**Reservoir dredging vehicle**

**Who and why**
- For our hydropower group's own works team, which builds and runs its machines.
- Silt blocks our intakes. Emptying a lake stops generation for weeks, and divers are slow.
- We need a remotely operated tracked vehicle that floats to its site, sinks, drives on the bed, loosens sediment and pumps it ashore.
- Volume: one a year.

**Work**
- Depth 80 m, IP68, fresh water down to 4 °C, abrasive silt.
- 400 m³/h of slurry at 40 m head; discharge line at up to 6 bar.
- A cut at least 1 m wide. The tool must reach 0.25 m below track level and lift 0.8 m clear of the ground.
- Digging loads: 3,000 N m peak on any rotating cutter; 30,000 N m about the joint where the tool meets the vehicle.

**Moving**
- At most 10 kPa on the silt when submerged.
- 0.25 m/s.
- Climbs out on a 1 in 4 gravel ramp under its own full weight.
- Surfaces from 80 m after shore power is lost.

**Getting there**
- 18 t in all; no single lift above 7.5 t.
- Each truck load within 7.5 m long, 2.5 m wide and 3.3 m high.
- Our slipway is 4.5 m between its walls.

**Must fit**
- Shore supply: 1000 V three-phase, for 200 kW of motors.
- Discharge hose: DN200, PN10.

**Upkeep**
- Our fitters can weld, saw, drill and bore. Parts that wear must come off without taking the vehicle apart.

**Cost**
- €1.2 million built, without the shore station. Tooling that serves only this machine must pay for itself on one machine.

# The design

**A heavy machine that must be light on silt**

Two weights rule the design. On the ramp the tracks carry everything. My mass estimate is 20.2 t, or 198 kN. A 1 in 4 slope takes 48 kN of that, and I allow 15%, or 30 kN, for rolling in gravel. The two tracks must pull 78 kN.

On the bed the limit is 10 kPa. The flat run of a track between its lower wheels is 2.6 m. With 900 mm belts the contact is 2 × 2.6 × 0.9 = 4.68 m², so the flooded machine may weigh about 4.8 t in water. I estimate 4.3 t, which gives 42 kN / 4.68 m² = 9 kPa. Belts of 800 mm would give 10.1 kPa and fail.

**Three lifts instead of one**

A single welded hull would be a 20 t lift. I split the machine into two track modules and a centre module with pump, power unit and tool, each up to about 6.7 t. They meet at four pads a side, with four M24 bolts each. Two 40 mm dowels place each side module; the stern one sits in a slot, so it only levels the module. Shims take up the welding tolerance.

The centre frame is 160 × 160 × 10 square tube. Its 66 kN on four cross beams of 1.64 m, loaded at mid-span, gives 16.5 × 1.64 / 4 = 6.8 kN m each, or 25 MPa.

Floats beside the tracks would crowd the slipway. The ballast tanks and part of the foam go above the tracks in tube cages instead, which also keeps the buoyancy high and the machine upright.

**Foam for the dead weight, air for the last four tonnes**

Air alone could float the machine, but without foam it would weigh 12.8 t in water and press 27 kPa when flooded. About 10 m³ of closed-cell foam at 150 kg/m³ lifts 10 × 850 = 8.5 t all the time. It crushes above 25 bar, against 8 bar at 80 m.

Four ballast tanks of 1.4 m³ do the rest. They are open below, so their walls never bear the depth. Four 50 l bottles at 300 bar hold about 50 m³ of usable free air. At 80 m and 4 °C that becomes 50/9 × 277/293 = 5.3 m³, so about 1 t is in hand. The acoustic beacon has its own battery and can open a recovery valve in each valve bank.

**Tracks that pull on land and hold in mud**

The sprocket turns the belt's cords at a radius of 263 mm. The ramp asks 39 kN × 0.263 = 10.3 kN m of each side. An 80:1 final drive with an axial piston motor gives 15 kN m rated and 20 peak, and its brake holds 350 N m × 80 = 28 kN m. At the peak, the torque asks each of the 16 M16 flange bolts on a 300 mm circle to pass 8.3 kN by friction, where a 10.9 bolt gives about 14; the flange's spigot takes the belt's pull.

The belt is bought. Its 51 grousers are sawn from an aluminium T profile. The 102 on both belts weigh about 0.8 t; in steel they would weigh 2.3 t. That saving is the reason for the one extrusion die.

**Keeping the belt on**

Driving astern, the rated 57 kN pull runs round the front idler on both runs: 2 × 57 × cos 23° = 105 kN. The recoil spring is fitted at 114 kN, so the idler stays put while the slack run holds less than 9 / (2 × cos 23°) = 5 kN, which the adjuster's setting must respect. At the drive's 20 kN m peak the belt would pull with 140 kN, and the idler would give about 25 mm. A trapped stone can push it back 100 mm, to 218 kN. At that load each of the idler's two bronze bushes sees 109,000 / (60 × 50) = 36 MPa. A bought grease adjuster sets the tension. Plastic slides carry the top run, with no bearings to keep dry.

**Two cutters and the strip between them**

One cutter 1 m across has only 3,000 / 0.5 = 6 kN at its rim. Two smaller ones turning in opposite hands have 3,000 / 0.29 = 10.3 kN each, and their reactions cancel when both cut alike. Their axes are 720 mm apart, and stand plumb with the arm lowered 22°. A keel and a flat share between them undercut the strip they leave and lead it to the suction mouth. Hood plates close the cut behind.

Cages and share are 450 HB wear plate. Each cage comes off with six bolts. A radial piston motor drives it directly, with no gearbox in the mud.

Share, keel, hood plates and suction mouth with its grid wear too. Welded to the arm, they would have to be cut off it. So they are welded to a 20 mm shoe plate, which ten M16 bolts hold under the cutters' carrier plate. The tracks can push the share with about the flooded weight at most, 42 kN. It lies 0.417 m below the joint, which makes 17.5 kN m. If the front two bolts alone held that, 0.665 m from the shoe's rear edge, each would see 13 kN. Lifting with 30 kN m pulls at the share's tip with 30 / 2.35 = 13 kN, or 7 kN more a bolt. The preload is about 100 kN. By friction the ten hold 10 × 14 = 140 kN against the push. The joint is on the suction side and needs no gasket.

Shoe plate and bolts add 18 kg, or 15 kg in water, 3.0 m ahead of the middle. The aft float, 2.4 m behind it, is therefore 15 mm lower than balance would otherwise ask, which takes off 19 kg of lift. On the lift cylinders the shoe adds 1 bar, for which the port reliefs leave room.

**An arm that digs below its own tracks**

The arm swings from 10° up to 30° down. Two cylinders of 100/56 mm lift it by pulling. Their lever is shortest at the bottom, 288 mm, where 30 kN m of digging and about 12 kN m of the arm's own weight in water need 42,000 / 0.288 / 2 = 73 kN each. The rod side has 5,391 mm², so that is 135 bar; the port reliefs open at 145. Cross hoses keep both cylinders pushing alike. Each pin runs in a 50 × 60 mm bronze bush at 24 MPa.

**The slurry's way out**

The pump gives 450 m³/h at 45 m. In the 203 mm bore that is 3.9 m/s, fast enough to keep silt moving. At a slurry density of 1.2 the useful power is 66 kW, so a 110 kW motor needs only 60% efficiency. At 6 bar the 8 mm pipe wall sees 0.6 × 219 / 16 = 8 MPa; the rest is there to wear. Flow and density meters sit in the vertical run.

**Oil, current and data**

The other 90 kW drive an oil-filled hydraulic unit. Tracks, cutters and lift at their rated loads together take 31 + 25 + 3 = 59 kW at the shafts. Oil stands 0.3 bar over the water, so a worn seal leaks outward. Electronics that need air sit in two aluminium housings.

One 60 mm umbilical enters an oil-filled junction box, whose ribbed feet take its pull. Hoses run in fixed lanes through plastic guides and cross to the arm near its pivot. The stop circuit drops the valve supply: valves centre, brakes close, tanks hold.

**Made once, from stock**

The cost aim rules out castings and moulds. Plates are laser-cut, beams and tubes sawn, and seats bored in line after welding, because welding moves them. The ballast tanks are welded from polypropylene sheet; a rotational mould would serve four tanks. Pump, drives, cylinders and valves are catalogue types.

**Assembly and service**

The frames are welded and trial-fitted first, then painted. Wheels, tensioners and drives go in before the belts are wrapped and spliced. Bays are filled through the doors and end openings, cages lowered on, and modules joined on trestles. Riser, end floats and hoses follow. Housings and bottles later slide out through a door once their outer U-bolts are slack.

**Check against the brief**

- Depth 80 m and IP68: to be tested.
- Slurry: met, 450 m³/h at 45 m by the pump's rating. Discharge at 6 bar and DN200 PN10: met.
- Cut: met, 1.2 m wide at the cutters' lower end. Reach: met, 0.32 m below track level at the cutters' front edge. Lift: met, 0.92 m clear under the share.
- Cutter torque: held, at 3,000 / 0.075 / 6 = 6.7 kN a cage bolt against 14. At speed the drive misses it: the motor needs the power unit's full 250 bar for 3,000 N m, and the valve takes 20, which leaves 2,760. The motor must grow from 800 to at least 870 cm³.
- Tool joint: 30 kN m is held over the whole swing, as the load-holding valves open only at 190 bar: 2 × 5,391 × 19 × 0.288 = 59,000 N m, less 12,000 for the arm. Lifting, 145 bar leave 33 kN m before friction, which has to be worked out; the reliefs can be set higher. Pressing down, the flooded vehicle lifts its bow first: with its weight midway, at about 42 × 1.3 / 4.5 = 12 kN on the tool, or 24 kN m.
- Bed pressure: 9 kPa on average by estimate, to be confirmed by weighing in water and corrected with foam. Trim matters: with the weight 50 mm off centre lengthwise, one end already presses 9 × (1 + 6 × 0.05 / 2.6) = 10 kPa.
- Speed: met, 0.275 m/s at 10 rpm.
- Ramp: drive torque met, 15 against 10.3 kN m; grip on gravel to be tested. On soft silt the soil limits the pull, not the drives.
- Surfacing without shore power: to be tested. One tonne in hand is thin, and trapped mud eats into it. If the trial falls short, bottles and tanks must both grow.
- Floating: met by estimate, with 4 × 1.4 − 4.3 = 1.3 t in reserve. Stability afloat is still to be calculated.
- Mass: missed, about 20.2 t against 18. The foam that the bed pressure asks for is 1.5 t of it. Reaching 18 t would mean designing frames and cages anew in lighter sections, so before the frames are released I ask the works team: can it take 20.2 t, which the ramp sum and the three lifts already allow for?
- Single lift: about 6.7 t by estimate, to be weighed. The centre float must come off before the centre module is slung, as the sloping slings would run through it.
- Truck loads: met. The side module is 6.2 × 1.3 × 2.9 m with its camera off, the centre one 6.5 × 1.7 × 2.3 m.
- Slipway: met, 3.9 m over the slings.
- Supply: met, 110 + 90 = 200 kW at 1000 V.
- Upkeep: met for cutters and grousers, which unbolt. Met too for share, keel, hood plates and suction mouth with its grid, which come off together on their shoe plate. With the arm level there is 0.6 m under them, and a lift table lowers their 95 kg the 0.44 m that clears the cutters; the worn piece is then renewed on the bench. Sprockets and wheels unbolt too, but only with the belt slackened or opened, which is to be tested. The wheels come out downward, so the spliced belt needs a joint that opens. Whether the impeller comes out with the pump in place isn't shown, and must be settled with its maker before ordering.
- Cost: not costed. Stock material, catalogue units and a single die serve it, but before anything is ordered, quotes have to show that the machine stays within €1.2 million and that the die costs less than milling the grousers from bar.

design.py (build123d, millimetres) builds the pieces and their assembly, and ends with product, the parts list, where each made piece names the folder of its shop programs. Its other words: bodies: what moves as one, the first standing still; joins: how the copies of a body hold; joints: a tree, each at 0 in the pose drawn; stops: copies that meet at the end of a range; loops: pins that close a linkage; couples: gears, screws, belts and cables; rolls: how it runs on the floor; springs: their two ends; cables: drawn only; order: each copy with the way it comes from, and how far; show: about six seconds of the product at work; along: threaded on before the wire is fixed; digs: goes into the ground; yearly: how many are made in a year; spec: the ratings, loads, sizes and flows of such a product; drives: what moves each axis; tools: tool points with their payload. Part 1 of 5:

FILE: design.py
"""Tracked underwater dredging robot: two side modules with tracks and float cages, and a centre module with pump and cutter arm."""
from functools import cache, partial
from math import acos, atan2, cos, degrees, dist, hypot, pi, radians, sin, tan

from build123d import *

# x points to the cutters, y to the left, z up. In a side module w runs outward from the middle of its track;
# on its end arms u runs outward and up along the arm from the end wheel's axis, and v square to that.

# ---------------------------------------------------------------- tracks
TRACK_Y = 1330
BELT_W, BELT_T, PAD_T, CORD = 900, 30, 4, 13  # the cords lie 13 from the inner face
PITCHES, TEETH, BELT_PHASE = 102, 13, 0
WINDOW = (60, 54)
HORN_W, HORN = 95, (70, 40, 35)  # two rows of guide horns
RIB = (48, 24, 40)  # root, tip, height
GROUSER_BASE, GROUSER_FOOT, GROUSER_ROOT, GROUSER_TIP, GROUSER_H, GROUSER_BEVEL = 100, 16, 32, 16, 96, 50
GROUSER_BOLTS = [(x, y) for x in (-34, 34) for y in (-300, 300)]  # M16: 42 kN each when one grouser takes the peak pull
END_X, END_Z, END_R, ARM_RISE = 2590, 1560, 250, 20
WHEEL_R, WHEELS = 195, ((1300, 325), (1670, 505))
ROLLER_R, ROLLER_Z, ROLLERS_X, ROLLER_WIDE = 90, 220, (-880, -440, 0, 440, 880), 80
TREAD_W, RIM_WIDE, RIM_T, DISC_T = 125, 100, 10, 12
HUB_D, HUB_WALL, AXLE_D, AXLE_PLAY, END_FLOAT = 101.6, 16, 60, 0.1, 0.75
BUSH_D, BUSH_L, BUSH_FLANGE, BUSH_COLLAR, PRESS, CLOSURE = 75, 50, 100, 22, 0.08, 0.06  # the press closes the bore by the last
SEAL_D, SEAL_T, WASHER_T = 85, 13, 3  # cassette seal 60 x 85 x 13, and a thrust washer that the spent grease runs over
HUB_END = END_FLOAT + WASHER_T + BUSH_COLLAR
GREASE_WAY, GREASE_AT, GREASE_BOLT, GREASE_CUP = 7, 100, (45, 20), (48, 58)  # bolt: shank and head
CAP_D, CAP_T, KEEPER_AT = 130, 10, 47  # a screw through the inner cap keeps each axle from turning
SPROCKET_T, SPROCKET_BORE, SPROCKET_PCD, TOOTH = 40, 280, 330, (44, 24, 28)
DRIVE_W, DRIVE_T, DRIVE_R, DRIVE_BORE, DRIVE_PCD, DRIVE_BOLTS, DRIVE_RATIO = -160, 25, 215, 220, 300, 16, 80
SLIDE_X, SLIDE_BOLTS = 1920, (-1870, -1064, 0, 1064, 1870)

# ---------------------------------------------------------------- side frames
INSIDE, SIDE_T, THIN_T, PLATE_T, HEAVY_T, WELD_FIT = 450, 12, 6, 12, 20, 0.4
SHIM_T, THINNEST_SHIM = 3, 1  # shims are picked from 1 to 6 thick at the trial fit
FACE = INSIDE + SIDE_T
SIDE_OUTLINE, SIDE_CORNER = ((1530, 200), (2243, 960), (2025, 1560), (2025, 1740)), 450
EDGE_BAR, EDGE_BAR_RUN = (12, 30), 250
BLANKING_PLATE, BLANKING_AT, BLANKING_SCREWS = (140, 70, 3), (1740, 1665), (-50, 50)
FLOOR_Z, SHELF_Z, ROOF_Z, END_FLOOR_Z, BAY_X, ROOF_X, END_FLOOR_X = 340, 1000, 1722, 737, 1088, 2010, 1950
BEAM_W, BEAM_X, BEAM_Z = 320, 1050, 160  # roller beams and yoke cheeks stand 320 from the middle
DOOR_W, DOOR_Z, DOOR_T, DOOR_GAP, DOOR_NOTCH = 1200, (230, 1680), 4, 4, (45, 60)
DOOR_OPENING, BOX_OPENING = ((40, 1012), (1060, 1590)), ((-1060, 365), (1060, 975))  # above and below the shelf
DOOR_SCREWS, SILL_SCREWS = [(x, z) for x in (22, 1165) for z in (1030, 1580)], [(x, 242) for x in (150, 450, 750, 1050)]
DOOR_PEGS, COVER_PEGS, PEG_HOLE = ((200, 1630), (1000, 1630)), ((1450, 1548), (1750, 1548)), 18  # screw heads that carry them while their screws are out
GRIPS_X, GRIP_Z, GRIP = (285, 915), 940, (130, 40)
COVER_OUTLINE, COVER_T = ((1315, 600), (1700, 600), (1995, 890), (2010, 1240), (1875, 1570), (1315, 1570)), 10
COVER_SCREWS = ((1337, 622), (1690, 622), (1973, 900), (1987, 1236), (1860, 1550), (1337, 1550), (1337, 1085))
END_WINDOW = ((1360, 745), (1790, 745), (1945, 915), (1958, 1230), (1835, 1525), (1360, 1525))
INNER_OPENINGS = (((-740, 365), (740, 960)), ((-860, 1050), (780, 1400)))
FEET_X, FOOT_Z, FOOT_PAD, THICK_T = (620, 1960), 1660, 80, 25
BULKHEAD_U, BULKHEAD_V, YOKE_U, YOKE_V = -540, (-420, 220), -300, 150
RODS_V, RODS_W, ROD_L, TIE_L, RECOIL, TAKE_UP = 95, 270, 860, 920, 100, 30  # the adjuster gives the take-up either way; the tie rods' nuts end it
GUIDE_PLAY, GUIDE_COLLAR, ROD_SEAT = 0.5, 8, 3  # the guides are open, and wide enough to shed silt
YOKE_BACK, YOKE_RIB, BULKHEAD_RIB, SPRING_BOX_T = (710, 320), (100, 100, 25), 140, 8  # rib: half its flat, depth there and at its ends
# The spring, of hot-coiled 52CrMoV4 bar, gives 114 kN as fitted and 218 kN (740 MPa) at the stop; astern, the rated pull puts 105 kN on the idler
SPRING_D, SPRING_WIRE, SPRING_FREE, SPRING_L, SPRING_COILS, PILOT_D, PILOT_WALL = 276, 55, 810, 700, 8, 159, 10
ADJUSTER_FLANGE, ADJUSTER_NOSE, ADJUSTER_BACK, ADJUSTER_RAM, ADJUSTER_BOLT, ADJUSTER_NUT = (260, 35), 75, 325, 100, 48, (75, 38)
SEAT_U = YOKE_U - TAKE_UP - ADJUSTER_NOSE
ABUTMENT_U = SEAT_U - SPRING_L
HUB_COVER_U, HUB_COVER_T, HUB_COVER_NOSE, HUB_COVER_EDGE, HUB_POCKET = (-240, 215), 50, 110, 6, (140, 30)
HUB_COVER_SCREWS, HUB_COUNTERBORE, CUP_HOLE = ((-180, 95), (-180, -95), (130, 0)), (18, 25), 60
GUARD_W, GUARD_T, GUARD_FLANGE, GUARD_BEND, GUARD_BOLT_W, GUARD_BOLTS_V = 390, 8, 100, 12, 320, (-100, 0, 100)
GUSSET_W, GUSSET = 400, ((-540, -190), (-60, -190), (-60, -230), (-200, -340), (-460, -470), (-540, -420))  # clear of the belt at full recoil
RAMP_SLIDE, RAMP_LEAD_IN, RAMP_SLIDE_AT, RAMP_BOLTS = (320, 110, 50), (60, 16), -450, (-70, 70)
STIFFENER_V = 196
ANODES, ANODE_SEAT = ((-1850, 1000), (-1450, 950), (0, 1530), (1450, 950), (1850, 1000)), 28

NEAR_LANE, TRACK_LANE, AIR_LANE, DRAIN_LANE, OIL_LANE, LEAD_LANE, FRAME_LANE, TOOL_LANE = 835, 785, 745, 730, 705, 677, 655, 760
TRACK_LEVELS, SUPPLY_LEVELS, RAM_LEVELS, CUTTER_LEVELS, STERN_LEVEL = (1120, 1170), (880, 930), (1150, 1200), (1060, 1010, 960), 1240
GUIDE_T, GUIDE_HOLE = 25, 42  # the holes pass the hoses' swaged ends
FRAME_GUIDE_X, FRAME_GUIDE, FRAME_GUIDE_SCREWS = 920, ((670, 840), (TRACK_Y - FACE, 1280)), (1060, 1220)
ARM_GUIDE_X, ARM_GUIDE_Y, ARM_GUIDE_Z, ARM_GUIDE_SCREWS = 1600, 795, (920, 1155), (970, 1080)
EARTH_X, EARTH_Z = -400, 1584

# ---------------------------------------------------------------- side bays, all
VESSEL_D, VESSEL_Z, HOUSING_X, BOTTLE_X, BOTTLE_W, STRAP_D, STRAP_TAIL = 290, 1210, 230, 640, (-520, -480, 455), 12, 35  # bottle: neck, shoulder, foot
SADDLES_W, STRAPS_W, HOOP_PLAY = (-200, 310), (-240, 345), 1.5  # the inner U-bolt is a fixed hoop: with the outer one slack, a vessel slides out by the door
HOUSING_L, HOUSING_WALL, HOUSING_BORE, HOUSING_SEAT, HOUSING_W = 700, 22, 250, 45, -335
LID_T, SPIGOT_L, SPIGOT_PLAY, RECESS_D, LID_PCD, LID_SCREWS = 25, 36, 0.15, 210, 270, 8
GROOVE_D, GROOVE_WIDE, GROOVES_Z = 242, 6.8, (10, 24)  # for O-rings 240 x 5
PORTS = ((-66, 30), (-22, 30), (22, 30), (66, 30), (-44, 68), (0, 68), (44, 68))
CHASSIS, CHASSIS_T, CHASSIS_Y, CHASSIS_SCREWS, CHASSIS_EARTH = (170, 680, 48), 4, -48, ((-55, -16), (55, -16)), (75, -60)
CHASSIS_SIDE, CHASSIS_BEND, END_DISC = (45, 645, 28), 6, (RECESS_D - 0.3, 60, 16)  # side flanges: from, to and depth; tray and disc ring at about 60 Hz
STATIONS, BOARD, BOARD_T, BOARD_HOLE, STANDOFF_H = (170, 340, 510), 150, 2, 68, 15
BREAKER_X, BREAKER_HOLE = 625, 20
BOX, BOX_T, BOX_BEND, BOX_W, BOX_FOOT_X, BOX_FOOT_BOLTS, BOX_RIM = (1400, 400, 520), 8, 12, -150, 600, (-60, 530), 50
BOX_SCREWS = [(x, z) for x in range(-680, 681, 170) for z in (-235, -80, 80, 235) if abs(z) > 200 or abs(x) > 600]
PANE_T, BANK = 25, (1000, 220, 110)
BOX_BOSS, BOX_PORT, BLEEDS_X, BLEED_DEPTH, DRAIN_AT = (50, 22), 22, (-230, 230), 340, (-300, -212)
SENSE_NIPPLE = (55, 0)  # the load-sensing signal, between the two rows
NIPPLES = [(x, z) for z in (70, -70) for x in range(-440, 441, 110)] + [SENSE_NIPPLE]
NIPPLE_D, NIPPLE_L, NIPPLE_NUT, CONNECTOR_L, PORT_L = 36, 50, (55, 14), 45, 20
UNITS = {"Controller": (140, 116, 45, 9), "Inertial unit": (100, 100, 70, 2), "Fibre switch": (130, 110, 35, 4), "Power supply": (146, 116, 60, 2),
         "Breaker": (50, 116, 35, 5)}  # length, width, height, sockets
ROOF_FOAM, BAY_FOAM, WALL_FOAM, STERN_FOAM, BOW_FOAM, FOAM_W = (980, 290), (320, 560), (85, 750), (400, 750), (400, 250), 830
CORNER_FOAM = (250, 110)  # this and the wall foam go in as slabs, past the spring box

# ---------------------------------------------------------------- float cages
RAIL_D, RAIL_WALL, BRACE_D, BRACE_WALL = 70, 4, 48.3, 3.2
CAGE_X, CAGE_HALF, LOW_Z, TOP_Z, CAGE_BEND, SPLIT_Y = 3060, 520, 2050, 2830, 250, 735
CAGE_H, OUTER_Y, INNER_Y = TOP_Z - LOW_Z, TRACK_Y + CAGE_HALF, TRACK_Y - CAGE_HALF
POSTS_X, DIAGONALS_X, DECK_DIAGONAL_X = (210, 1085, 1885, 2790), ((1037, 257), (2727, 1947)), (1155, 1815)
STRUT_RUN, LONG_STRUT_RUN, BOSS_D, BOSS_L = 450, 660, 110, 100
SLEEVE_D, SLEEVE_BORE, SLEEVE_PLAY, SLEEVE_HEAD = 45, 25, 0.1, (65, 16)  # a sleeve through boss and side plate bears the shear; its head passes the bolt's clamp to the boss
EYE_R, EYE_HOLE, EYE_Z, LUG_REACH, FRAME_EYE_Z, FRAME_LUG_Y = 40, 27, 135, 110, 70, 700  # for 6.5 t shackles
SHACKLE_PIN, SHACKLE_BAR, SHACKLE_JAW, SHACKLE_EYE, SHACKLE_LEG = 24, 22, 36, (54, 24), 65
FLAT_BAR, RUNNERS_W, RUNNER_X = (60, 12), (-300, 300), 2960
TONGUE_NECK, TONGUE_L, TONGUE_SPIGOT, TONGUE_HOLES, TONGUE_GRIP = 30, 100, 20, (55, 105), 18
TIES_X, TAB, TAB_HOLE, TIE_FLAT, TIE_END = (1085, 1885), (90, 95, 20), 60, 80, 30
TAB_Y, TIE_RISE = INNER_Y - RAIL_D / 2 - TAB_HOLE, (RAIL_D - BRACE_D) / 2
TAB_TOP = TIE_RISE - BRACE_WALL
LUG, LUG_HOLE, OUTER_LUGS_X, INNER_LUGS_X = (200, 110, 8), 75, (850, 1450, 2200, 2600), (850, 2200)
DECK_Z, DECK_T, DECK_PAD, DECK_Y = TOP_Z + RAIL_D / 2, 5, (40, 50), (790, 1830)
DECK_SCREW_W = CAGE_HALF - RAIL_D / 2 - DECK_PAD[0] / 2
CORNER_PANEL, WIDE_PANEL, NARROW_PANEL = (2050, 3040, 2100, 2720), (-980, 470, -920, 410), (500, 980, 560, 920)  # ends, then screws
TANK_X, TANK_HALF, TANK_T, TANK_CORNER, TANK_RETURN = (630, 2990), 490, 15, 200, 30
TANK_THICK, TANK_THREAD = 25, 19  # top and end wall take blind M8 threads, so that no screw lets the air out
PACKER = (120, 60, 10)  # the tanks slide in with this much room under the lugs, and are packed tight
TANK_Z = (LOW_Z + BRACE_D / 2 + FLAT_BAR[1], TOP_Z - RAIL_D / 2 - LUG[2] - PACKER[2])
TANK_H = TANK_Z[1] - TANK_Z[0]
BAFFLES_X, FLOOD_X, FLOOD_D, VENT, VENT_PCD = (1380, 2130), (1000, 1800, 2600), 120, (1620, -150), 100
HATCH, HATCH_AT, HATCH_RIM, HATCH_T, GASKET_T = (360, 240), (-60, 165), 40, 5, 3
HATCH_SCREWS = [(y, z) for y in (-160, -55, 55, 160) for z in (-100, 0, 100) if z or abs(y) > 100]
SIDE_SLABS, SIDE_SLAB_H, SLAB_EDGE = 6, 430, 6
END_BLOCK_X, END_BLOCK_W, END_SLABS, END_SLAB_T, BEARERS_Y, BLOCK_RODS_X, BLOCK_ROD_L = (2050, 3020), 1100, 12, 56, (-420, 0, 420), (2250, 2850), 735
BEARER_X = (1850, 3085)
MAST_X, MAST_D, MAST_L, MAST_THREAD, BEACON_Z, BEACON = -1470, 40, 830, 24, 3070, (110, 340)

SQUARE, SQUARE_WALL, SQUARE_R, GIRDER_Y = 160, 10, 15, 560
LOWER_Z, UPPER_Z, FRONT_X, REAR_X, STERN_X, CRADLE_X = 620, 1450, 950, -1100, -1750, -520
JOINTS_AT = ((FRONT_X, LOWER_Z), (STERN_X, UPPER_Z), (REAR_X, LOWER_Z), (FRONT_X, UPPER_Z))  # the first two are dowelled
JOINT_PLATE, JOINT_BOLT = 300, 110
DOWEL, DOWEL_X, DOWEL_PRESS, DOWEL_PLAY, DOWEL_SLOT = (40, 50), 115, 0.04, 0.5, (100, 42)  # beside the beam, which stays sealed
JOINT_Y = TRACK_Y - FACE - THICK_T
CROSS_HALF = JOINT_Y - SHIM_T - HEAVY_T
PIPE_D, PIPE_WALL, FLANGE_D, FLANGE_PCD, FLANGE_T = 219, 8, 340, 295, 25  # DN200 PN10, eight M20; pipe of 219 for 219.1
PIPE_BORE = PIPE_D - 2 * PIPE_WALL
PUMP_X, PUMP_Z, PUMP_INLET, PUMP_OUTLET, PUMP_FEET_Y, UNIT_FOOT = -50, 1035, 330, 560, 230, 22
FLOW_METER_L, DENSITY_METER_L, TAIL_L, OUTLET_Z, SWIVEL_H = 350, 500, 360, 3260, 125
RISER_Z = PUMP_Z + PUMP_OUTLET + FLOW_METER_L + DENSITY_METER_L + 3 * GASKET_T
JET_Z, JET_D, JET_WALL, JET_L, JET_FLANGE, JET_PCD, JET_PORT = 2960, 114.3, 6, 190, 220, 180, 70  # DN100 PN10, M16
JET_RISE, JET_SWING = 45, 20  # the nozzle points up, and away from the umbilical
TRESTLE_X, TRESTLE_Z, TRESTLE_TOP, LEG, LEG_WALL, LEG_Y, TRESTLE_FOOT = 175, 3130, (450, 540), 70, 5, (600, 200), (90, 240)
UNIT_Z = UPPER_Z + SQUARE / 2 + THICK_T
POWER_UNIT_X, JUNCTION_X, JUNCTION_FEET, GLANDS_Y = (-1580, -920), -620, (-120, 120), (-300, -180, -110, 180, 300)
SENSE_PORT, JUNCTION_CAN, JUNCTION_CAN_AT = 300, (160, 400), (205, -80, 100)  # the load-sensing ports from the rear foot; the junction box's compensator
OUTRIGGER_L, DECK_FOAM_H, AFT_FOAM_H, CHIN_FOAM_H, FLOAT_BAR_L, FLOAT_ROD_SPARE = 960, 1160, 545, 300, 1100, 75
FLOAT_RODS_Y = BEARERS_Y[-1]
OUTRIGGER_Y = FLOAT_RODS_Y - TAB_HOLE - LEG / 2
CENTRE_FLOATS = {"Centre float": (530, UPPER_Z + SQUARE / 2, 180), "Fore float": (1350, UPPER_Z + SQUARE / 2 + LEG, 240),
                 "Aft float": (-2390, UPPER_Z - SQUARE / 2 + SQUARE_R + LEG, 260)}  # middle, bed, and the rods' distance from the middle
CUFF_D, CUFF_L, BAND = 250, 150, (50, 2, 3)  # the suction hose's ends; their clamps' width, squeeze and thickness

# ---------------------------------------------------------------- arm and cutters
PIVOT, PIVOT_BOSS_L, PIVOT_LUG = (1200, PUMP_Z), SQUARE - 2 * HUB_END, (300, 130, 85)
LIFT_RANGE = (-10, 30)
RAM_BASE, RAM_EYE, RAM_CLOSED, RAM_STROKE, RAM_BORE, RAM_ROD = (1130, 1500), (1800, 1185), 665, 260, 100, 56
RAM_PIN, RAM_BUSH, RAM_BUSH_L, RAM_PRESS, PIN_HEAD = 50, 60, 60, 0.06, (65, 8)
RAM_BOSS_D, RAM_BOSS_WALL, LUG_R = 88.9, 16, 70  # a boss as long as the bush is welded through each lug and arm plate
FORK_R, FORK_CHEEK, FORK_GAP, FORK_THROAT, BARREL_FORK_L, ROD_FORK_L = 50, 24, RAM_BUSH_L + 2, LUG_R + 7, 95, 120
RAM_FORK = FORK_GAP + 2 * FORK_CHEEK
PIN_L = RAM_FORK + 0.5
TOOL_AT, TOOL_TILT, CUTTER_Y = (3170, 1155), 22, 360
CARRIER_R, CARRIER_BACK, MOUTH_T, MOUTH_DEPTH, MOUTH_MITRE, ELBOW_A, ELBOW_L, HOSE_GAP = 250, -460, -310, 285, 45, 170, 130, 560
DIAPHRAGMS, KEEL_NOSE, KEEL_HEEL, KEEL_THROAT = (780, 1300), 200, -60, 150
SHARE_A, SHARE, HOOD_Y = -405, ((240, 135), (0, 95), (-300, 150), (-420, 150)), 470  # half its outline
SHOE = ((240, 50), (-130, 50), (-220, 140), (-304, 140), (-304, HOOD_Y), (-375, HOOD_Y), (-375, 140), (-450, 140))  # half its outline, clear of the cutters
SHOE_BOLTS = [(t, e * y) for t, y in ((215, 30), (50, 30), (-110, 30), (-345, 160), (-345, 440)) for e in (-1, 1)]
MOTOR_BORE, MOTOR_PCD, MOTOR_NOSE, CUTTER_PCD, CUTTER_PILOT = 231, 300, 375, 150, 80
RINGS = ((-25, 250), (-115, 240), (-205, 230), (-295, 220))  # place along the axis, outer radius
CUTTER_DISC = (-MOTOR_NOSE - HEAVY_T / 2, 210)
RING_WIDE, RING_SLOT, BLADES, BLADE_SLANT, BLADE_OUT, BLADE_MID, BLADE_Z = 45, 18, 6, 12, 42, -205, (-14, -440)
BLADE_T, BLADE_TEETH, TOOTH_DEPTH, BLADE_BEVEL, BLADE_LAND, BAR_T = 20, 8, 22, 28, 4, 12
SONAR_AT, TILT_SENSOR_AT, EYE_AT = (140, 0), (205, -420), (125, 515)

CLEAR = {4: 4.5, 6: 6.6, 8: 9, 10: 11, 12: 13.5, 16: 17.5, 20: 22, 24: 26}
PITCH = {4: 0.7, 6: 1, 8: 1.25, 10: 1.5, 12: 1.75, 16: 2, 20: 2.5, 24: 3}
HEXAGON = {8: (13, 5.3, 6.8), 10: (16, 6.4, 8.4), 12: (18, 7.5, 10.8), 16: (24, 10, 14.8), 20: (30, 12.5, 18), 24: (36, 15, 21.5)}  # across flats, head, nut

# ---------------------------------------------------------------- worked out
X, Y, Z = Vector(1, 0, 0), Vector(0, 1, 0), Vector(0, 0, 1)
ON_FLOOR = (Align.CENTER, Align.CENTER, Align.MIN)
BOTH = (-1, 1)


def polar_point(radius, angle, centre=(0, 0)):
    return centre[0] + radius * cos(radians(angle)), centre[1] + radius * sin(radians(angle))


def circle_of_holes(diameter, count, start=None):
    return [polar_point(diameter / 2, (180 / count if start is None else start) + k * 360 / count) for k in range(count)]


def keepers(axles):
    return [(x + KEEPER_AT, y) for x, y in axles]


def mirrored(points):
    return [(e * x, y) for e in BOTH for x, y in points]


# The belt's inner face runs round these circles, from the sprocket at the stern down, forward and up to the idler
LOOP = [(-END_X, END_Z, END_R), *[(x, z, WHEEL_R) for x, z in sorted(mirrored(WHEELS))], (END_X, END_Z, END_R)]
NORMALS = [90, *[(degrees(atan2(b[1] - a[1], b[0] - a[0]) - acos((a[2] - b[2]) / dist(a[:2], b[:2]))) - 90) % 360 + 90 for a, b in zip(LOOP, LOOP[1:])], 450]
RAMP_NORMAL = NORMALS[-2] - 360 - ARM_RISE


def belt_runs(out):
    """Each wheel's arc and the straight that follows it, at a height above the belt's inner face."""
    for k, (x, z, r) in enumerate(LOOP):
        ahead = LOOP[(k + 1) % len(LOOP)]
        yield (x, z), r + out, NORMALS[k], NORMALS[k + 1], polar_point(ahead[2] + out, NORMALS[k + 1], ahead)


BELT_PITCH = sum(r * radians(b - a) + dist(polar_point(r, b, c), end) for c, r, a, b, end in belt_runs(CORD)) / PITCHES


def belt_station(pitches):
    """A place on the belt's inner face in the belt's own frame: x along it, z out of it."""
    left = (pitches + BELT_PHASE) % PITCHES * BELT_PITCH
    for centre, r, a, b, end in belt_runs(CORD):
        arc, start = r * radians(b - a), polar_point(r, b, centre)
        if left <= arc + dist(start, end):
            normal = a + degrees(min(left, arc) / r)
            x, z = polar_point(max(left - arc, 0), normal + 90, polar_point(r - CORD, normal, centre))
            return Location((x, 0, z), (0, 90 - normal, 0))
        left -= arc + dist(start, end)


GROUSER_STATIONS = [belt_station(k + 0.5) for k in range(0, PITCHES, 2)]
TOOL_FORE = Vector(cos(radians(TOOL_TILT)), 0, sin(radians(TOOL_TILT)))
TOOL_UP = Vector(-TOOL_FORE.Z, 0, TOOL_FORE.X)


def on_tool(t, a, y=0):
    """A point t ahead of the cutter axes and a above the carrier plate's underside."""
    return Vector(TOOL_AT[0], y, TOOL_AT[1]) + TOOL_FORE * t + TOOL_UP * a


def on_ramp(along, out):
    """Arm coordinates of a point beside the belt's sloping run."""
    return polar_point(along, RAMP_NORMAL + 90, polar_point(out, RAMP_NORMAL))


PIVOT_POINT = Vector(PIVOT[0], 0, PIVOT[1])
PIPE_WAY = (on_tool(MOUTH_T, ELBOW_A) - PIVOT_POINT).normalized()
ELBOW_TURN = PIPE_WAY.get_angle(-TOOL_UP) / 2
ELBOW_LEG = ELBOW_L / 2 / cos(radians(ELBOW_TURN))
SUCTION_L = (on_tool(MOUTH_T, ELBOW_A) - PIVOT_POINT).length - ELBOW_LEG - HOSE_GAP
NECK_L = ELBOW_A - ELBOW_LEG
LEG_FOOT_Z = TOP_Z + TAB_TOP + PLATE_T
LEG_LEAN = degrees(atan2(LEG_Y[0] - LEG_Y[1], TRESTLE_Z - LEG_FOOT_Z))
LEG_L = hypot(LEG_Y[0] - LEG_Y[1], TRESTLE_Z - LEG_FOOT_Z)
RAM_L = dist(RAM_BASE, RAM_EYE)
STRUT_RISE = LOW_Z - FOOT_Z
BLADE_FOOT, BLADE_HEAD = [(z - BLADE_MID) / cos(radians(BLADE_SLANT)) for z in reversed(BLADE_Z)]
BLADE_EDGE = ((CUTTER_DISC[1] + BLADE_OUT - 6, BLADE_FOOT), (RINGS[0][1] + BLADE_OUT, BLADE_HEAD))


def notched(run, rise, foot=False):
    """A brace between two rails, or from a foot boss to a rail: diameter, wall, sawn ends and notches as (place, axis, diameter)."""
    length = hypot(run, rise)
    rail = (rise / length, 0, run / length)
    return BRACE_D, BRACE_WALL, 40 if foot else 15, length - 15, [(0, (0, 1, 0), BOSS_D) if foot else (0, rail, RAIL_D), (length, rail, RAIL_D)]


NOTCHED = {"Post": notched(0, CAGE_H), "Cross tube": notched(0, 2 * CAGE_HALF), "Diagonal": notched(CAGE_H, CAGE_H),
           "Deck diagonal": notched(DECK_DIAGONAL_X[1] - DECK_DIAGONAL_X[0], 2 * CAGE_HALF),
           "Strut": notched(STRUT_RUN, STRUT_RISE, True), "Long strut": notched(LONG_STRUT_RUN, STRUT_RISE, True),
           "Inner rail": (RAIL_D, RAIL_WALL, 0, CAGE_X - 15, [(CAGE_X, (1, 0, 0), RAIL_D)]),
           "Jet branch": (JET_D, JET_WALL, 90, JET_L, [(0, (1, 0, 0), PIPE_D)])}
GIRDERS = {"Cross beam": 2 * CROSS_HALF, "Lower girder": FRONT_X - REAR_X - SQUARE, "Upper girder": FRONT_X - STERN_X - SQUARE,
           "Upright": UPPER_Z - LOWER_Z - SQUARE, "Pump cradle": 2 * GIRDER_Y - SQUARE}
PIPES = {"Hose tail": (TAIL_L, 0, 0), "Suction pipe": (SUCTION_L, 0, ELBOW_TURN / 2), "Suction bend": (ELBOW_L, -ELBOW_TURN / 2, ELBOW_TURN / 2),
         "Suction neck": (NECK_L, -ELBOW_TURN / 2, 0), "Suction mouth": (MOUTH_DEPTH, 0, -MOUTH_MITRE), "Riser": (OUTLET_Z - RISER_Z - 2 * PIPE_WALL, 0, 0)}  # length and mitres
HUBS = {"Short hub": 2 * (BEAM_W - HUB_END), "Long hub": 2 * (INSIDE - HUB_END)}
AXLES = {"Short axle": 2 * (BEAM_W + HEAVY_T), "Long axle": 2 * FACE, "Pivot pin": SQUARE + 2 * HEAVY_T, "Guide rod": ROD_L}
FOAM = {"Side slab": (2 * TANK_X[0] / SIDE_SLABS, 2 * TANK_HALF, SIDE_SLAB_H, SLAB_EDGE), "Trim float": (2 * TANK_X[0] - 40, 2 * TANK_HALF, TANK_H - SIDE_SLAB_H, 0),
        "End slab": (END_BLOCK_X[1] - END_BLOCK_X[0], END_SLAB_T, END_BLOCK_W, SLAB_EDGE), "Roof float": (*ROOF_FOAM, FOAM_W, 0),
        "Bay float": (*BAY_FOAM, FOAM_W, 0), "Wall float": (*WALL_FOAM, FOAM_W, 0), "Centre float": (660, DECK_FOAM_H, 2 * GIRDER_Y + SQUARE, 0),
        "Stern float": (*STERN_FOAM, FOAM_W, 0), "Bow float": (*BOW_FOAM, FOAM_W, 0), "Corner float": (*CORNER_FOAM, FOAM_W, 0),
        "Fore float": (OUTRIGGER_L, DECK_FOAM_H, 2 * GIRDER_Y + SQUARE, 0), "Aft float": (1100, AFT_FOAM_H, 1400, 0), "Chin float": (640, CHIN_FOAM_H, 1400, 0)}  # section, length, edge
FOAM_HOLE = {"End slab": 18, "Chin float": 18, **dict.fromkeys(CENTRE_FLOATS, 45)}  # the deep ones leave room for the drill to wander
FOAM_HOLES = {"End slab": [(x - sum(END_BLOCK_X) / 2, 0) for x in BLOCK_RODS_X], "Chin float": [(0, f * FLOAT_RODS_Y) for f in BOTH],
              **{name: [(e * x, f * FLOAT_RODS_Y) for e in BOTH for f in BOTH] for name, (_, _, x) in CENTRE_FLOATS.items()}}


# ================================================================ sketch features

def holes(diameter, points):
    with Locations(*points):
        Circle(diameter / 2, mode=Mode.SUBTRACT)


def outline(points, radius=0, mode=Mode.ADD):
    points = list(points)
    if sum(a[0] * b[1] - b[0] * a[1] for a, b in zip(points, points[1:] + points[:1])) < 0:
        points.reverse()
    face = Face(Wire.make_polygon(points))
    add(face.fillet_2d(radius, face.vertices()) if radius else face, mode=mode)


def rectangle(low, high, radius=0, mode=Mode.ADD):
    outline([low, (high[0], low[1]), high, (low[0], high[1])], radius, mode)


def corners_at(sketch, *points):
    return [v for v in sketch.vertices() if any(dist((v.X, v.Y), p) < 0.01 for p in points)]


def bore(diameter, start, way, depth):
    with Locations(Plane(start, z_dir=way)):
        Cylinder(diameter / 2, depth, align=ON_FLOOR, mode=Mode.SUBTRACT)


def stud(diameter, start, way, length):
    with Locations(Plane(start, z_dir=way)):
        Cylinder(diameter / 2, length, align=ON_FLOOR)


def block(low, high, mode=Mode.ADD):
    with Locations(low):
        Box(*(b - a for a, b in zip(low, high)), align=Align.MIN, mode=mode)


def blind_hole(diameter, start, way, depth):
    bore(diameter, start, way, depth)
    with Locations(Plane(Vector(start) + Vector(way) * depth, z_dir=way)):
        Cone(diameter / 2, 0, diameter / 2 / tan(radians(59)), align=ON_FLOOR, mode=Mode.SUBTRACT)


def blind_thread(d, start, way, depth, spare=3):
    """A tapped hole, with its core drilled some pitches deeper."""
    bore(d, start, way, depth)
    blind_hole(d - PITCH[d], start, way, depth + spare * PITCH[d])


def turned(*points):
    """A half section, as (radius, z), to be revolved about z."""
    return Plane.XZ * Face(Wire.make_polygon(points))


# ================================================================ plain stock

@cache
def plain_plate(length, width, thickness, *drilled):
    with BuildPart() as plate:
        with BuildSketch():
            Rectangle(length, width)
            for diameter, *points in drilled:
                holes(diameter, points)
        extrude(amount=thickness)
    return plate.part


@cache
def ring(outer, inner, thickness, *drilled):
    with BuildPart() as disc:
        with BuildSketch():
            Circle(outer / 2)
            Circle(inner / 2, mode=Mode.SUBTRACT)
            for diameter, *points in drilled:
                holes(diameter, points)
        extrude(amount=thickness)
    return disc.part


@cache
def notched_tube(name):
    diameter, wall, start, end, notches = NOTCHED[name]
    with BuildPart() as tube:
        with BuildSketch(Plane.XY.offset(start)):
            Circle(diameter / 2)
            Circle(diameter / 2 - wall, mode=Mode.SUBTRACT)
        extrude(amount=end - start)
        for place, axis, size in notches:
            bore(size, Z * place - Vector(axis) * 150, axis, 300)
    return tube.part


def mitre(length, start, end):
    split(bisect_by=Plane((0, 0, 0), z_dir=(-tan(radians(start)), 0, 1)), keep=Keep.TOP)
    split(bisect_by=Plane((0, 0, length), z_dir=(-tan(radians(end)), 0, 1)), keep=Keep.BOTTOM)


@cache
def slurry_pipe(name):
    length, start, end = PIPES[name]
    with BuildPart() as pipe:
        with BuildSketch(Plane.XY.offset(-PIPE_D)):
            Circle(PIPE_D / 2)
            Circle(PIPE_BORE / 2, mode=Mode.SUBTRACT)
        extrude(amount=length + 2 * PIPE_D)
        mitre(length, start, end)
        if name == "Riser":
            bore(JET_PORT, Z * (JET_Z - RISER_Z - PIPE_WALL), X, PIPE_D)
    return pipe.part


@cache
def girder(name):
    with BuildPart() as beam:
        with BuildSketch():
            RectangleRounded(SQUARE, SQUARE, SQUARE_R)
            RectangleRounded(SQUARE - 2 * SQUARE_WALL, SQUARE - 2 * SQUARE_WALL, SQUARE_R - SQUARE_WALL, mode=Mode.SUBTRACT)
        extrude(amount=GIRDERS[name])
    return beam.part


@cache
def foam_block(name):
    width, height, length, edge = FOAM[name]
    with BuildPart() as foam:
        with BuildSketch():
            rectangle((-width / 2, -height / 2), (width / 2, height / 2), edge)
        extrude(amount=length)
        for x, z in FOAM_HOLES.get(name, ()):
            bore(FOAM_HOLE[name], (x, -height / 2, length / 2 + z), Y, height)
    return foam.part


@cache
def hub(name):
    """Hollow bar with a seat for a flanged bush in each end. A grease cup keeps it full and just over the water's pressure."""
    half, inner, seat = HUBS[name] / 2, HUB_D / 2 - HUB_WALL, BUSH_D / 2
    end = [(inner, half - BUSH_L - 2), (seat, half - BUSH_L - 2), (seat, half - 1), (seat + 1, half), (HUB_D / 2, half)]
    with BuildPart() as part:
        revolve(turned(*end, *[(r, -z) for r, z in reversed(end)]), Axis.Z)
    return part.part


@cache
def axle(name):
    """Grease goes in by one end; the air leaves by the other before that end's bolt is set."""
    half = AXLES[name] / 2
    with BuildPart() as part:
        Cylinder((AXLE_D - AXLE_PLAY) / 2, 2 * half)
        chamfer(part.edges().filter_by(GeomType.CIRCLE), 2)
        for e in BOTH:
            blind_thread(20, Z * e * half, -Z * e, 40)
            if name != "Guide rod":
                blind_hole(GREASE_WAY, Z * e * half, -Z * e, GREASE_AT + 5)
                bore(GREASE_WAY - 2, (-AXLE_D / 2, 0, e * (half - GREASE_AT)), X, AXLE_D)
    return part.part


@cache
def wheel_disc(radius):
    rim = radius - RIM_T
    return ring(2 * rim, HUB_D + WELD_FIT, DISC_T, (round(0.3 * rim, -1), *circle_of_holes(rim + HUB_D / 2, 6)))


def flat_bar(length, *drilled):
    return plain_plate(length, *FLAT_BAR, *drilled)


# ================================================================ track and running gear

def make_track_belt():
    """Corded rubber with steel cores, low ribs, seats for the grousers, drive windows and guide horns."""
    with BuildPart() as belt:
        with BuildSketch(Plane.XZ):
            for out, mode in ((BELT_T, Mode.ADD), (0, Mode.SUBTRACT)):
                with BuildLine():
                    for centre, r, a, b, end in belt_runs(out):
                        CenterArc(centre, r, a, b - a)
                        Line(polar_point(r, b, centre), end)
                make_face(mode=mode)
        extrude(amount=BELT_W / 2, both=True)
        root, tip, height = RIB
        with BuildPart(mode=Mode.PRIVATE) as rib:
            with BuildSketch(Plane.XZ):
                outline([(-root / 2, BELT_T - 5), (root / 2, BELT_T - 5), (tip / 2, BELT_T + height), (-tip / 2, BELT_T + height)])
            extrude(amount=BELT_W / 2 - 4, both=True)
        add([belt_station(k + 1.5) * rib.part for k in range(0, PITCHES, 2)])
        with Locations(*[s * Pos(0, 0, BELT_T + PAD_T - 6) for s in GROUSER_STATIONS]):
            Box(GROUSER_BASE, BELT_W - 8, 12)
        with Locations(*[s * Pos(0, e * HORN_W, 5 - HORN[2]) for s in GROUSER_STATIONS for e in BOTH]):
            Box(*HORN, align=ON_FLOOR)
        with Locations(*[belt_station(k) * Pos(0, 0, -8) for k in range(PITCHES)]):
            Box(*WINDOW, BELT_T + 20, align=ON_FLOOR, mode=Mode.SUBTRACT)
        with Locations(*[s * Pos(x, y, 6) for s in GROUSER_STATIONS for x, y in GROUSER_BOLTS]):
            Cylinder(8, BELT_T, align=ON_FLOOR, mode=Mode.SUBTRACT)
    return belt.part


GROUSER_SECTION = [(GROUSER_BASE / 2, 0), (GROUSER_BASE / 2, GROUSER_FOOT), (GROUSER_ROOT / 2, GROUSER_FOOT), (GROUSER_TIP / 2, GROUSER_H)]
GROUSER_SECTION += [(-x, y) for x, y in reversed(GROUSER_SECTION)]


def make_grouser():
    with BuildPart() as grouser:
        with BuildSketch():
            outline(GROUSER_SECTION)
        extrude(amount=BELT_W / 2, both=True)
        for e in BOTH:
            split(bisect_by=Plane(Z * e * BELT_W / 2, z_dir=(0, tan(radians(GROUSER_BEVEL)), e)), keep=Keep.BOTTOM)
        for x, y in GROUSER_BOLTS:
            bore(CLEAR[16], (x, 0, -y), Y, GROUSER_FOOT)
    return grouser.part


SPROCKET_CLAMPS = circle_of_holes(END_R + SPROCKET_PCD / 2, 4)  # for the screws that hold it on the mill


def make_sprocket():
    root, tip, height = TOOTH
    with BuildPart() as sprocket:
        with BuildSketch():
            Circle(END_R)
            with PolarLocations(END_R, TEETH):
                Polygon((-4, -root / 2), (height, -tip / 2), (height, tip / 2), (-4, root / 2), align=None)
            Circle(SPROCKET_BORE / 2, mode=Mode.SUBTRACT)
            holes(CLEAR[16], circle_of_holes(SPROCKET_PCD, DRIVE_BOLTS))
            holes(8, SPROCKET_CLAMPS)
        extrude(amount=SPROCKET_T)
    return sprocket.part


def make_short_hub():
    return hub("Short hub")


def make_long_hub():
    return hub("Long hub")


def make_short_axle():
    return axle("Short axle")


def make_long_axle():
    return axle("Long axle")


def make_axle_cap():
    return ring(CAP_D, CLEAR[20], CAP_T)


def make_keeper_cap():
    return ring(CAP_D, CLEAR[20], CAP_T, (CLEAR[10], (KEEPER_AT, 0)))


def make_flanged_bush():
    seat, inner = (BUSH_D + PRESS) / 2, (AXLE_D + CLOSURE) / 2
    with BuildPart() as bush:
        revolve(turned((inner, -BUSH_L), (seat - 1, -BUSH_L), (seat, 1 - BUSH_L), (seat, 0), (BUSH_FLANGE / 2, 0), (BUSH_FLANGE / 2, BUSH_COLLAR),
                       (SEAL_D / 2 + 0.5, BUSH_COLLAR), (SEAL_D / 2, BUSH_COLLAR - 0.5), (SEAL_D / 2, BUSH_COLLAR - SEAL_T - 1),
                       (inner + 1, BUSH_COLLAR - SEAL_T - 1), (inner, BUSH_COLLAR - SEAL_T - 2)), Axis.Z)
    return bush.part


GUIDE_BORE = AXLE_D - AXLE_PLAY + GUIDE_PLAY


def make_guide_bush():
    seat, inner = (BUSH_D + PRESS) / 2, GUIDE_BORE / 2
    with BuildPart() as bush:
        revolve(turned((inner + 1, -BUSH_L), (seat - 1, -BUSH_L), (seat, 1 - BUSH_L), (seat, 0), (BUSH_FLANGE / 2, 0), (BUSH_FLANGE / 2, GUIDE_COLLAR),
                       (inner, GUIDE_COLLAR), (inner, 1 - BUSH_L)), Axis.Z)
    return bush.part


def make_shaft_seal():
    """Its lips run on its own hardened sleeve, behind a labyrinth."""
    sleeve = (AXLE_D - AXLE_PLAY) / 2
    with BuildPart() as seal:
        revolve(turned((sleeve, 0), (SEAL_D / 2, 0), (SEAL_D / 2, SEAL_T), (SEAL_D / 2 - 2, SEAL_T), (SEAL_D / 2 - 2, SEAL_T - 4), (SEAL_D / 2 - 3, SEAL_T - 4),
                       (SEAL_D / 2 - 3, SEAL_T), (sleeve, SEAL_T)), Axis.Z)
    return seal.part


def make_thrust_washer():
    return ring(BUSH_FLANGE, AXLE_D + 0.6, WASHER_T)


BOLT_RELIEF, CUP_THREAD = (16.4, 4), 9


def make_grease_bolt():
    """Holds the inner cap, and carries the grease cup in an M10 x 1 thread."""
    (length, head), (neck, relief) = GREASE_BOLT, BOLT_RELIEF
    with BuildPart() as bolt:
        hexagon(HEXAGON[20][0], head)
        revolve(turned((0, 0), (neck / 2, 0), (neck / 2, -relief), (10, -relief), (10, 2 - length), (8, -length), (0, -length)), Axis.Z)
        bore(GREASE_WAY, Z * head, -Z, length + head)
        bore(10, Z * head, -Z, CUP_THREAD + 3)
        blind_hole(9, Z * head, -Z, CUP_THREAD + 6)
    return bolt.part


def make_grease_cup():
    diameter, height = GREASE_CUP
    with BuildPart() as cup:
        hexagon(17, 8)
        revolve(turned((0, -CUP_THREAD), (5, -CUP_THREAD), (5, 8), (diameter / 2 - 6, 8), (diameter / 2, 14), (diameter / 2, height - 11), (diameter / 2 - 3, height - 8),
                       (3, height - 8), (3, height), (0, height)), Axis.Z)
    return cup.part


def make_grease_nipple():
    with BuildPart() as nipple:
        hexagon(7, 3)
        revolve(turned((1.25, -5.5), (3, -5.5), (3, 3), (2.45, 4.4), (2.45, 5.8), (3.25, 6.8), (3.25, 7.9), (1.6, 10.5), (0, 10.5), (0, 0), (1.25, 0)), Axis.Z)
    return nipple.part


def make_roller_tread():
    return ring(2 * ROLLER_R, HUB_D + WELD_FIT, ROLLER_WIDE)


def make_wheel_disc():
    return wheel_disc(WHEEL_R)


def make_wheel_rim():
    return ring(2 * WHEEL_R, 2 * (WHEEL_R - RIM_T), RIM_WIDE)


def make_idler_disc():
    return wheel_disc(END_R)


def make_idler_rim():
    return ring(2 * END_R, 2 * (END_R - RIM_T), RIM_WIDE)


TOP_SLIDE_H = END_Z + END_R - ROOF_Z - THIN_T


def make_top_slide():
    with BuildPart() as slide:
        with BuildSketch(Plane.XY.offset(-SLIDE_X - 100)):
            Rectangle(TOP_SLIDE_H, RIM_WIDE)
        extrude(amount=2 * SLIDE_X + 200)
        for e in BOTH:
            split(bisect_by=Plane(Z * e * SLIDE_X, z_dir=(1, 0, e)), keep=Keep.BOTTOM)
        for z in SLIDE_BOLTS:
            blind_thread(12, (-TOP_SLIDE_H / 2, 0, z), X, 40)
    return slide.part


RAMP_SECTION = [(RAMP_SLIDE[0] / 2, -RAMP_SLIDE[1] / 2), (RAMP_SLIDE[0] / 2, RAMP_SLIDE[1] / 2 - RAMP_LEAD_IN[1]), (RAMP_SLIDE[0] / 2 - RAMP_LEAD_IN[0], RAMP_SLIDE[1] / 2)]
RAMP_SECTION += [(-x, y) for x, y in reversed(RAMP_SECTION)]
RAMP_HOLES = [(x, 30 - RAMP_SLIDE[1] / 2) for x in RAMP_BOLTS]


def make_ramp_slide():
    with BuildPart() as slide:
        with BuildSketch():
            outline(RAMP_SECTION)
            holes(12, RAMP_HOLES)
        extrude(amount=RAMP_SLIDE[2])
    return slide.part


def make_final_drive_spindle():
    """Motor case, mounting flange and spindle, with the disc brake and the speed pickup inside."""
    with BuildPart() as spindle:
        revolve(turned((0, -400), (90, -400), (105, -385), (105, DRIVE_W - 30), (DRIVE_BORE / 2 - 0.05, DRIVE_W - 28), (DRIVE_BORE / 2 - 0.05, DRIVE_W), (170, DRIVE_W), (170, -130), (128, -130), (128, -112),
                       (80, -112), (80, 40), (22, 40), (22, -200), (75, -200), (75, -370), (0, -370)), Axis.Z)
        for x, y in circle_of_holes(DRIVE_PCD, DRIVE_BOLTS):
            bore(16, (x, y, DRIVE_W), Z, 30)
        for y in BOTH:
            stud(36, (0, 45 * y, -400), -Z, 35)
        stud(24, -Z * 400, -Z, 35)  # case drain
        bore(10, (45, 0, -200), Z, 240)  # floods the gear case from the motor's, so that the face seal bears no water pressure
    return spindle.part


def make_final_drive_hub():
    """The turning case with the ring gear, the two planet stages and the sprocket's flange."""
    with BuildPart() as case:
        revolve(turned((130, -125), (150, -125), (150, -50), (185, -50), (185, -SPROCKET_T / 2), (SPROCKET_BORE / 2 - 0.05, -SPROCKET_T / 2), (SPROCKET_BORE / 2 - 0.05, 25), (137, 28), (137, 185),
                       (122, 200), (0, 200), (0, 175), (22, 175), (22, 45), (112, 45), (112, -96), (130, -96)), Axis.Z)
        for x, y in circle_of_holes(SPROCKET_PCD, DRIVE_BOLTS):
            bore(16, (x, y, -SPROCKET_T / 2), -Z, 30)
    return case.part


def make_final_drive_rotor():
    """Cylinder block, shaft and sun gear."""
    with BuildPart() as rotor:
        revolve(turned((0, -369.9), (70, -369.9), (70, -230), (21.9, -215), (21.9, 174), (0, 174)), Axis.Z)
    return rotor.part


def make_final_drive_bearing():
    return ring(223.9, 160, 38)


def make_final_drive_seal():
    return ring(259.9, 200, 15.9)


# ================================================================ side frame

def side_plate_outline(sketch):
    outline([*SIDE_OUTLINE, *[(-x, z) for x, z in reversed(SIDE_OUTLINE)]])
    fillet(corners_at(sketch, *mirrored(SIDE_OUTLINE[:1])), SIDE_CORNER)
    fillet(corners_at(sketch, *mirrored(SIDE_OUTLINE[1:])), 30)
    holes(AXLE_D, mirrored(WHEELS))
    holes(SLEEVE_D, mirrored([(x, FOOT_Z) for x in FEET_X]))


JOINT_BOLTS = [(a * JOINT_BOLT, b * JOINT_BOLT) for a in BOTH for b in BOTH]


def make_outer_plate():
    with BuildPart() as plate:
        with BuildSketch() as face:
            side_plate_outline(face)
            for e in BOTH:
                rectangle(*[(e * x, z) for x, z in DOOR_OPENING], 40, Mode.SUBTRACT)
                outline([(e * x, z) for x, z in END_WINDOW], 15, Mode.SUBTRACT)
            rectangle(*BOX_OPENING, 40, Mode.SUBTRACT)
            holes(10, mirrored([*DOOR_SCREWS, *SILL_SCREWS, *DOOR_PEGS, *COVER_PEGS]))
            holes(8, mirrored([*COVER_SCREWS, *[(BLANKING_AT[0] + x, BLANKING_AT[1]) for x in BLANKING_SCREWS]]))
        extrude(amount=SIDE_T)
    return plate.part


EDGE_TURN = degrees(atan2(SIDE_OUTLINE[1][1] - SIDE_OUTLINE[0][1], SIDE_OUTLINE[1][0] - SIDE_OUTLINE[0][0]))
EDGE_HALF, EDGE_BEND = SIDE_OUTLINE[0][0] - SIDE_CORNER * tan(radians(EDGE_TURN / 2)), SIDE_CORNER - EDGE_BAR[0] / 2


def make_edge_bar():
    """Stiffens the outer plate's lower edge, and fends stones off the doors."""
    thickness, width = EDGE_BAR
    with BuildPart() as bar:
        with BuildSketch():
            Rectangle(2 * EDGE_HALF, thickness)
        extrude(amount=width / 2, both=True)
        for e in BOTH:
            revolve(bar.faces().filter_by(Axis.X).sort_by(Axis.X)[-(e > 0)], Axis((e * EDGE_HALF, EDGE_BEND, 0), Z * e), EDGE_TURN)
            extrude(bar.faces().filter_by(GeomType.PLANE).sort_by(Axis.X)[-(e > 0)], amount=EDGE_BAR_RUN)
    return bar.part


def make_blanking_plate():
    return plain_plate(*BLANKING_PLATE, (CLEAR[8], *[(x, 0) for x in BLANKING_SCREWS]))

def make_inner_plate():
    with BuildPart() as plate:
        with BuildSketch() as face:
            side_plate_outline(face)
            rectangle((-ROLLERS_X[-1] - 100, 0), (ROLLERS_X[-1] + 100, ROLLER_Z + 75), 40, Mode.SUBTRACT)  # lets the roller axles in
            for low, high in INNER_OPENINGS:
                rectangle(low, high, 30, Mode.SUBTRACT)
            holes(34, [(x + a, z + b) for x, z in JOINTS_AT for a, b in JOINT_BOLTS])  # room for the bolts' tips, wherever the pads are tapped
            holes(12, ANODES)
            holes(10, keepers(mirrored(WHEELS)))
            holes(CLEAR[10], mirrored([(FRAME_GUIDE_X, z) for z in FRAME_GUIDE_SCREWS]))
        extrude(amount=SIDE_T)
    return plate.part


def make_floor():
    return plain_plate(2 * BAY_X, 2 * INSIDE, PLATE_T, (12, *mirrored([(BOX_FOOT_X, BOX_W + w) for w in BOX_FOOT_BOLTS])), (60, (-220, -380), (220, -380), (-220, 380), (220, 380)))


STRAP_R = (VESSEL_D + STRAP_D) / 2


def make_shelf():
    legs = mirrored([(x + e * STRAP_R, w) for x in (HOUSING_X, BOTTLE_X) for e in BOTH for w in STRAPS_W])
    return plain_plate(2 * BAY_X, 2 * INSIDE, THIN_T, (CLEAR[12], *legs), (150, *mirrored([(HOUSING_X, 0), (BOTTLE_X, 0)])))


def make_roof():
    with BuildPart() as roof:
        with BuildSketch():
            Rectangle(2 * ROOF_X, 2 * INSIDE)
            lanes = [e * (TREAD_W + RIM_WIDE / 2) for e in BOTH]
            holes(CLEAR[12], [(0, w) for w in lanes])
            with Locations(*[(x, w) for x in SLIDE_BOLTS if x for w in lanes]):
                SlotOverall(36, CLEAR[12], mode=Mode.SUBTRACT)  # the slides grow more than the steel
            holes(80, [(0, 0)])  # lets the air out of the bay
        extrude(amount=THIN_T)
    return roof.part


def make_bay_wall():
    return plain_plate(ROOF_Z - FLOOR_Z, 2 * INSIDE, THIN_T, (300, (250, 0)))


def make_end_floor():
    return plain_plate(END_FLOOR_X - BAY_X - THIN_T, 2 * INSIDE, THIN_T, (80, (-330, 0), (340, 0)))


def make_roller_beam():
    with BuildPart() as beam:
        with BuildSketch():
            outline([(-BEAM_X, FLOOR_Z), (80 - BEAM_X, BEAM_Z), (BEAM_X - 80, BEAM_Z), (BEAM_X, FLOOR_Z)])
            axles = [(x, ROLLER_Z) for x in ROLLERS_X]
            holes(AXLE_D, axles)
            holes(10, keepers(axles))
        extrude(amount=HEAVY_T)
    return beam.part


RODS = [(e * RODS_W, f * RODS_V) for e in BOTH for f in BOTH]
TIE_RODS = [(e * RODS_W, 0) for e in BOTH]


def make_front_bulkhead():
    with BuildPart() as plate:
        with BuildSketch():
            rectangle((-INSIDE, BULKHEAD_V[0]), (INSIDE, BULKHEAD_V[1]))
            holes(2 * YOKE_V, [(0, 0)])
            holes(BUSH_D, RODS)
            holes(30, TIE_RODS)
        extrude(amount=HEAVY_T)
    return plate.part


def make_rear_bulkhead():
    with BuildPart() as plate:
        with BuildSketch():
            rectangle((-INSIDE, BULKHEAD_V[0]), (INSIDE, BULKHEAD_V[1]))
            holes(12, [(GUARD_BOLT_W, v) for v in GUARD_BOLTS_V])
        extrude(amount=HEAVY_T)
    return plate.part


def make_bulkhead_rib():
    """Two of these back the rear bulkhead against the pull of the belt."""
    return plain_plate(2 * INSIDE, BULKHEAD_RIB, HEAVY_T)


def make_spring_abutment():
    return plain_plate(2 * INSIDE, YOKE_BACK[1], THICK_T, (BUSH_D, *RODS), (30, *TIE_RODS), (ADJUSTER_BOLT + 4, (0, 0)))


SPRING_BOX = (BULKHEAD_U - HEAVY_T - ABUTMENT_U, INSIDE + GUSSET_W + PLATE_T)


def make_abutment_stay():
    return plain_plate(SPRING_BOX[0], 2 * YOKE_V, PLATE_T)


def make_spring_box_plate():
    """Above and below the spring these tie the abutment to the bulkhead; silt falls out through their holes."""
    return plain_plate(*SPRING_BOX, SPRING_BOX_T, (200, (0, -260), (0, 20), (0, 280)))


YOKE_CLAMPS = [(e * 170, f * 60) for e in BOTH for f in BOTH]  # for the screws that hold it on the mill


def yoke_blank():
    return plain_plate(*YOKE_BACK, THICK_T, (CLEAR[20], *RODS, (0, 0)), (24, *TIE_RODS), (8, *YOKE_CLAMPS))


def make_yoke_back():
    """The seats that place the guide rods and set them square are milled after welding."""
    with BuildPart() as back:
        add(yoke_blank())
        for x, y in RODS:
            bore(GUIDE_BORE, (x, y, THICK_T), -Z, ROD_SEAT)
    return back.part


def make_guide_rod():
    return axle("Guide rod")


def make_yoke_rib():
    middle, depth, end = YOKE_RIB
    right = [(YOKE_BACK[0] / 2, 0), (YOKE_BACK[0] / 2, end), (middle, depth)]
    with BuildPart() as rib:
        with BuildSketch():
            outline([*right, *[(-w, u) for w, u in reversed(right)]])
        extrude(amount=HEAVY_T)
    return rib.part


def make_yoke_cheek():
    half = YOKE_V - 12
    with BuildPart() as cheek:
        with BuildSketch() as face:
            rectangle((YOKE_U + THICK_T, -half), (190, half))
            fillet(corners_at(face, (190, -half), (190, half)), 100)
            holes(AXLE_D, [(0, 0)])
            holes(10, [*HUB_COVER_SCREWS, (KEEPER_AT, 0)])
        extrude(amount=HEAVY_T)
    return cheek.part


PILOT_L = SPRING_L - ADJUSTER_BACK - RECOIL


def make_spring_pilot():
    """The adjuster's barrel meets it at the end of the recoil."""
    return ring(PILOT_D, PILOT_D - 2 * PILOT_WALL, PILOT_L)


def make_recoil_spring():
    """It is drawn in with two workshop bars in place of the tie rods, and then held by the adjuster's nut."""
    return ring(SPRING_D, SPRING_D - 2 * SPRING_WIRE, SPRING_L)


ADJUSTER_TAIL, ADJUSTER_RAM_L = SPRING_L + THICK_T + ADJUSTER_NUT[1] + 12, 200


def make_adjuster_barrel():
    """Spring seat, grease cylinder with its filling valve, and tie bolt."""
    (flange, thickness), bolt = ADJUSTER_FLANGE, ADJUSTER_BOLT / 2
    floor = ADJUSTER_NOSE - ADJUSTER_RAM_L
    with BuildPart() as barrel:
        revolve(turned((0, -ADJUSTER_TAIL), (bolt - 3, -ADJUSTER_TAIL), (bolt, 3 - ADJUSTER_TAIL), (bolt, -ADJUSTER_BACK), (PILOT_D / 2, -ADJUSTER_BACK), (PILOT_D / 2, 0), (flange / 2, 0),
                       (flange / 2, thickness), (PILOT_D / 2, thickness), (PILOT_D / 2, ADJUSTER_NOSE), (ADJUSTER_RAM / 2, ADJUSTER_NOSE), (ADJUSTER_RAM / 2, floor), (0, floor)), Axis.Z)
        stud(20, (flange / 2 - 15, 38, thickness / 2), X, 50)
    return barrel.part


def make_adjuster_ram():
    with BuildPart() as ram:
        stud(ADJUSTER_RAM - AXLE_PLAY, (0, 0, 0), -Z, ADJUSTER_RAM_L)
        bore(20, (0, 0, 0), -Z, 40)
    return ram.part


def make_adjuster_nut():
    return plain_nut(ADJUSTER_BOLT, *ADJUSTER_NUT)


def make_hub_cover():
    with BuildPart() as cover:
        with BuildSketch() as face:
            rectangle((HUB_COVER_U[0], -YOKE_V), (HUB_COVER_U[1], YOKE_V))
            fillet(corners_at(face, *[(HUB_COVER_U[1], e * YOKE_V) for e in BOTH]), HUB_COVER_NOSE)
            fillet(corners_at(face, *[(HUB_COVER_U[0], e * YOKE_V) for e in BOTH]), 12)
        extrude(amount=HUB_COVER_T)
        chamfer(cover.edges().group_by(Axis.Z)[-1], HUB_COVER_EDGE)
        bore(HUB_POCKET[0], (0, 0, 0), Z, HUB_POCKET[1])
        with Locations(*[(u, v, HUB_COVER_T) for u, v in HUB_COVER_SCREWS]):
            CounterBoreHole(CLEAR[10] / 2, HUB_COUNTERBORE[0] / 2, HUB_COUNTERBORE[1])
    return cover.part


def make_inner_hub_cover():
    with BuildPart() as cover:
        add(make_hub_cover())
        bore(CUP_HOLE, (0, 0, 0), Z, HUB_COVER_T)
    return cover.part


DRIVE_PLATE_CLAMPS = [(u, e * 150) for u in (-450, -160) for e in BOTH]  # for the screws that hold it on the mill


def make_drive_plate():
    with BuildPart() as plate:
        with BuildSketch():
            Circle(DRIVE_R)
            rectangle((BULKHEAD_U, -DRIVE_R), (0, DRIVE_R))
            holes(DRIVE_BORE, [(0, 0)])
            holes(CLEAR[16], circle_of_holes(DRIVE_PCD, DRIVE_BOLTS))
            holes(8, DRIVE_PLATE_CLAMPS)
        extrude(amount=DRIVE_T)
    return plate.part
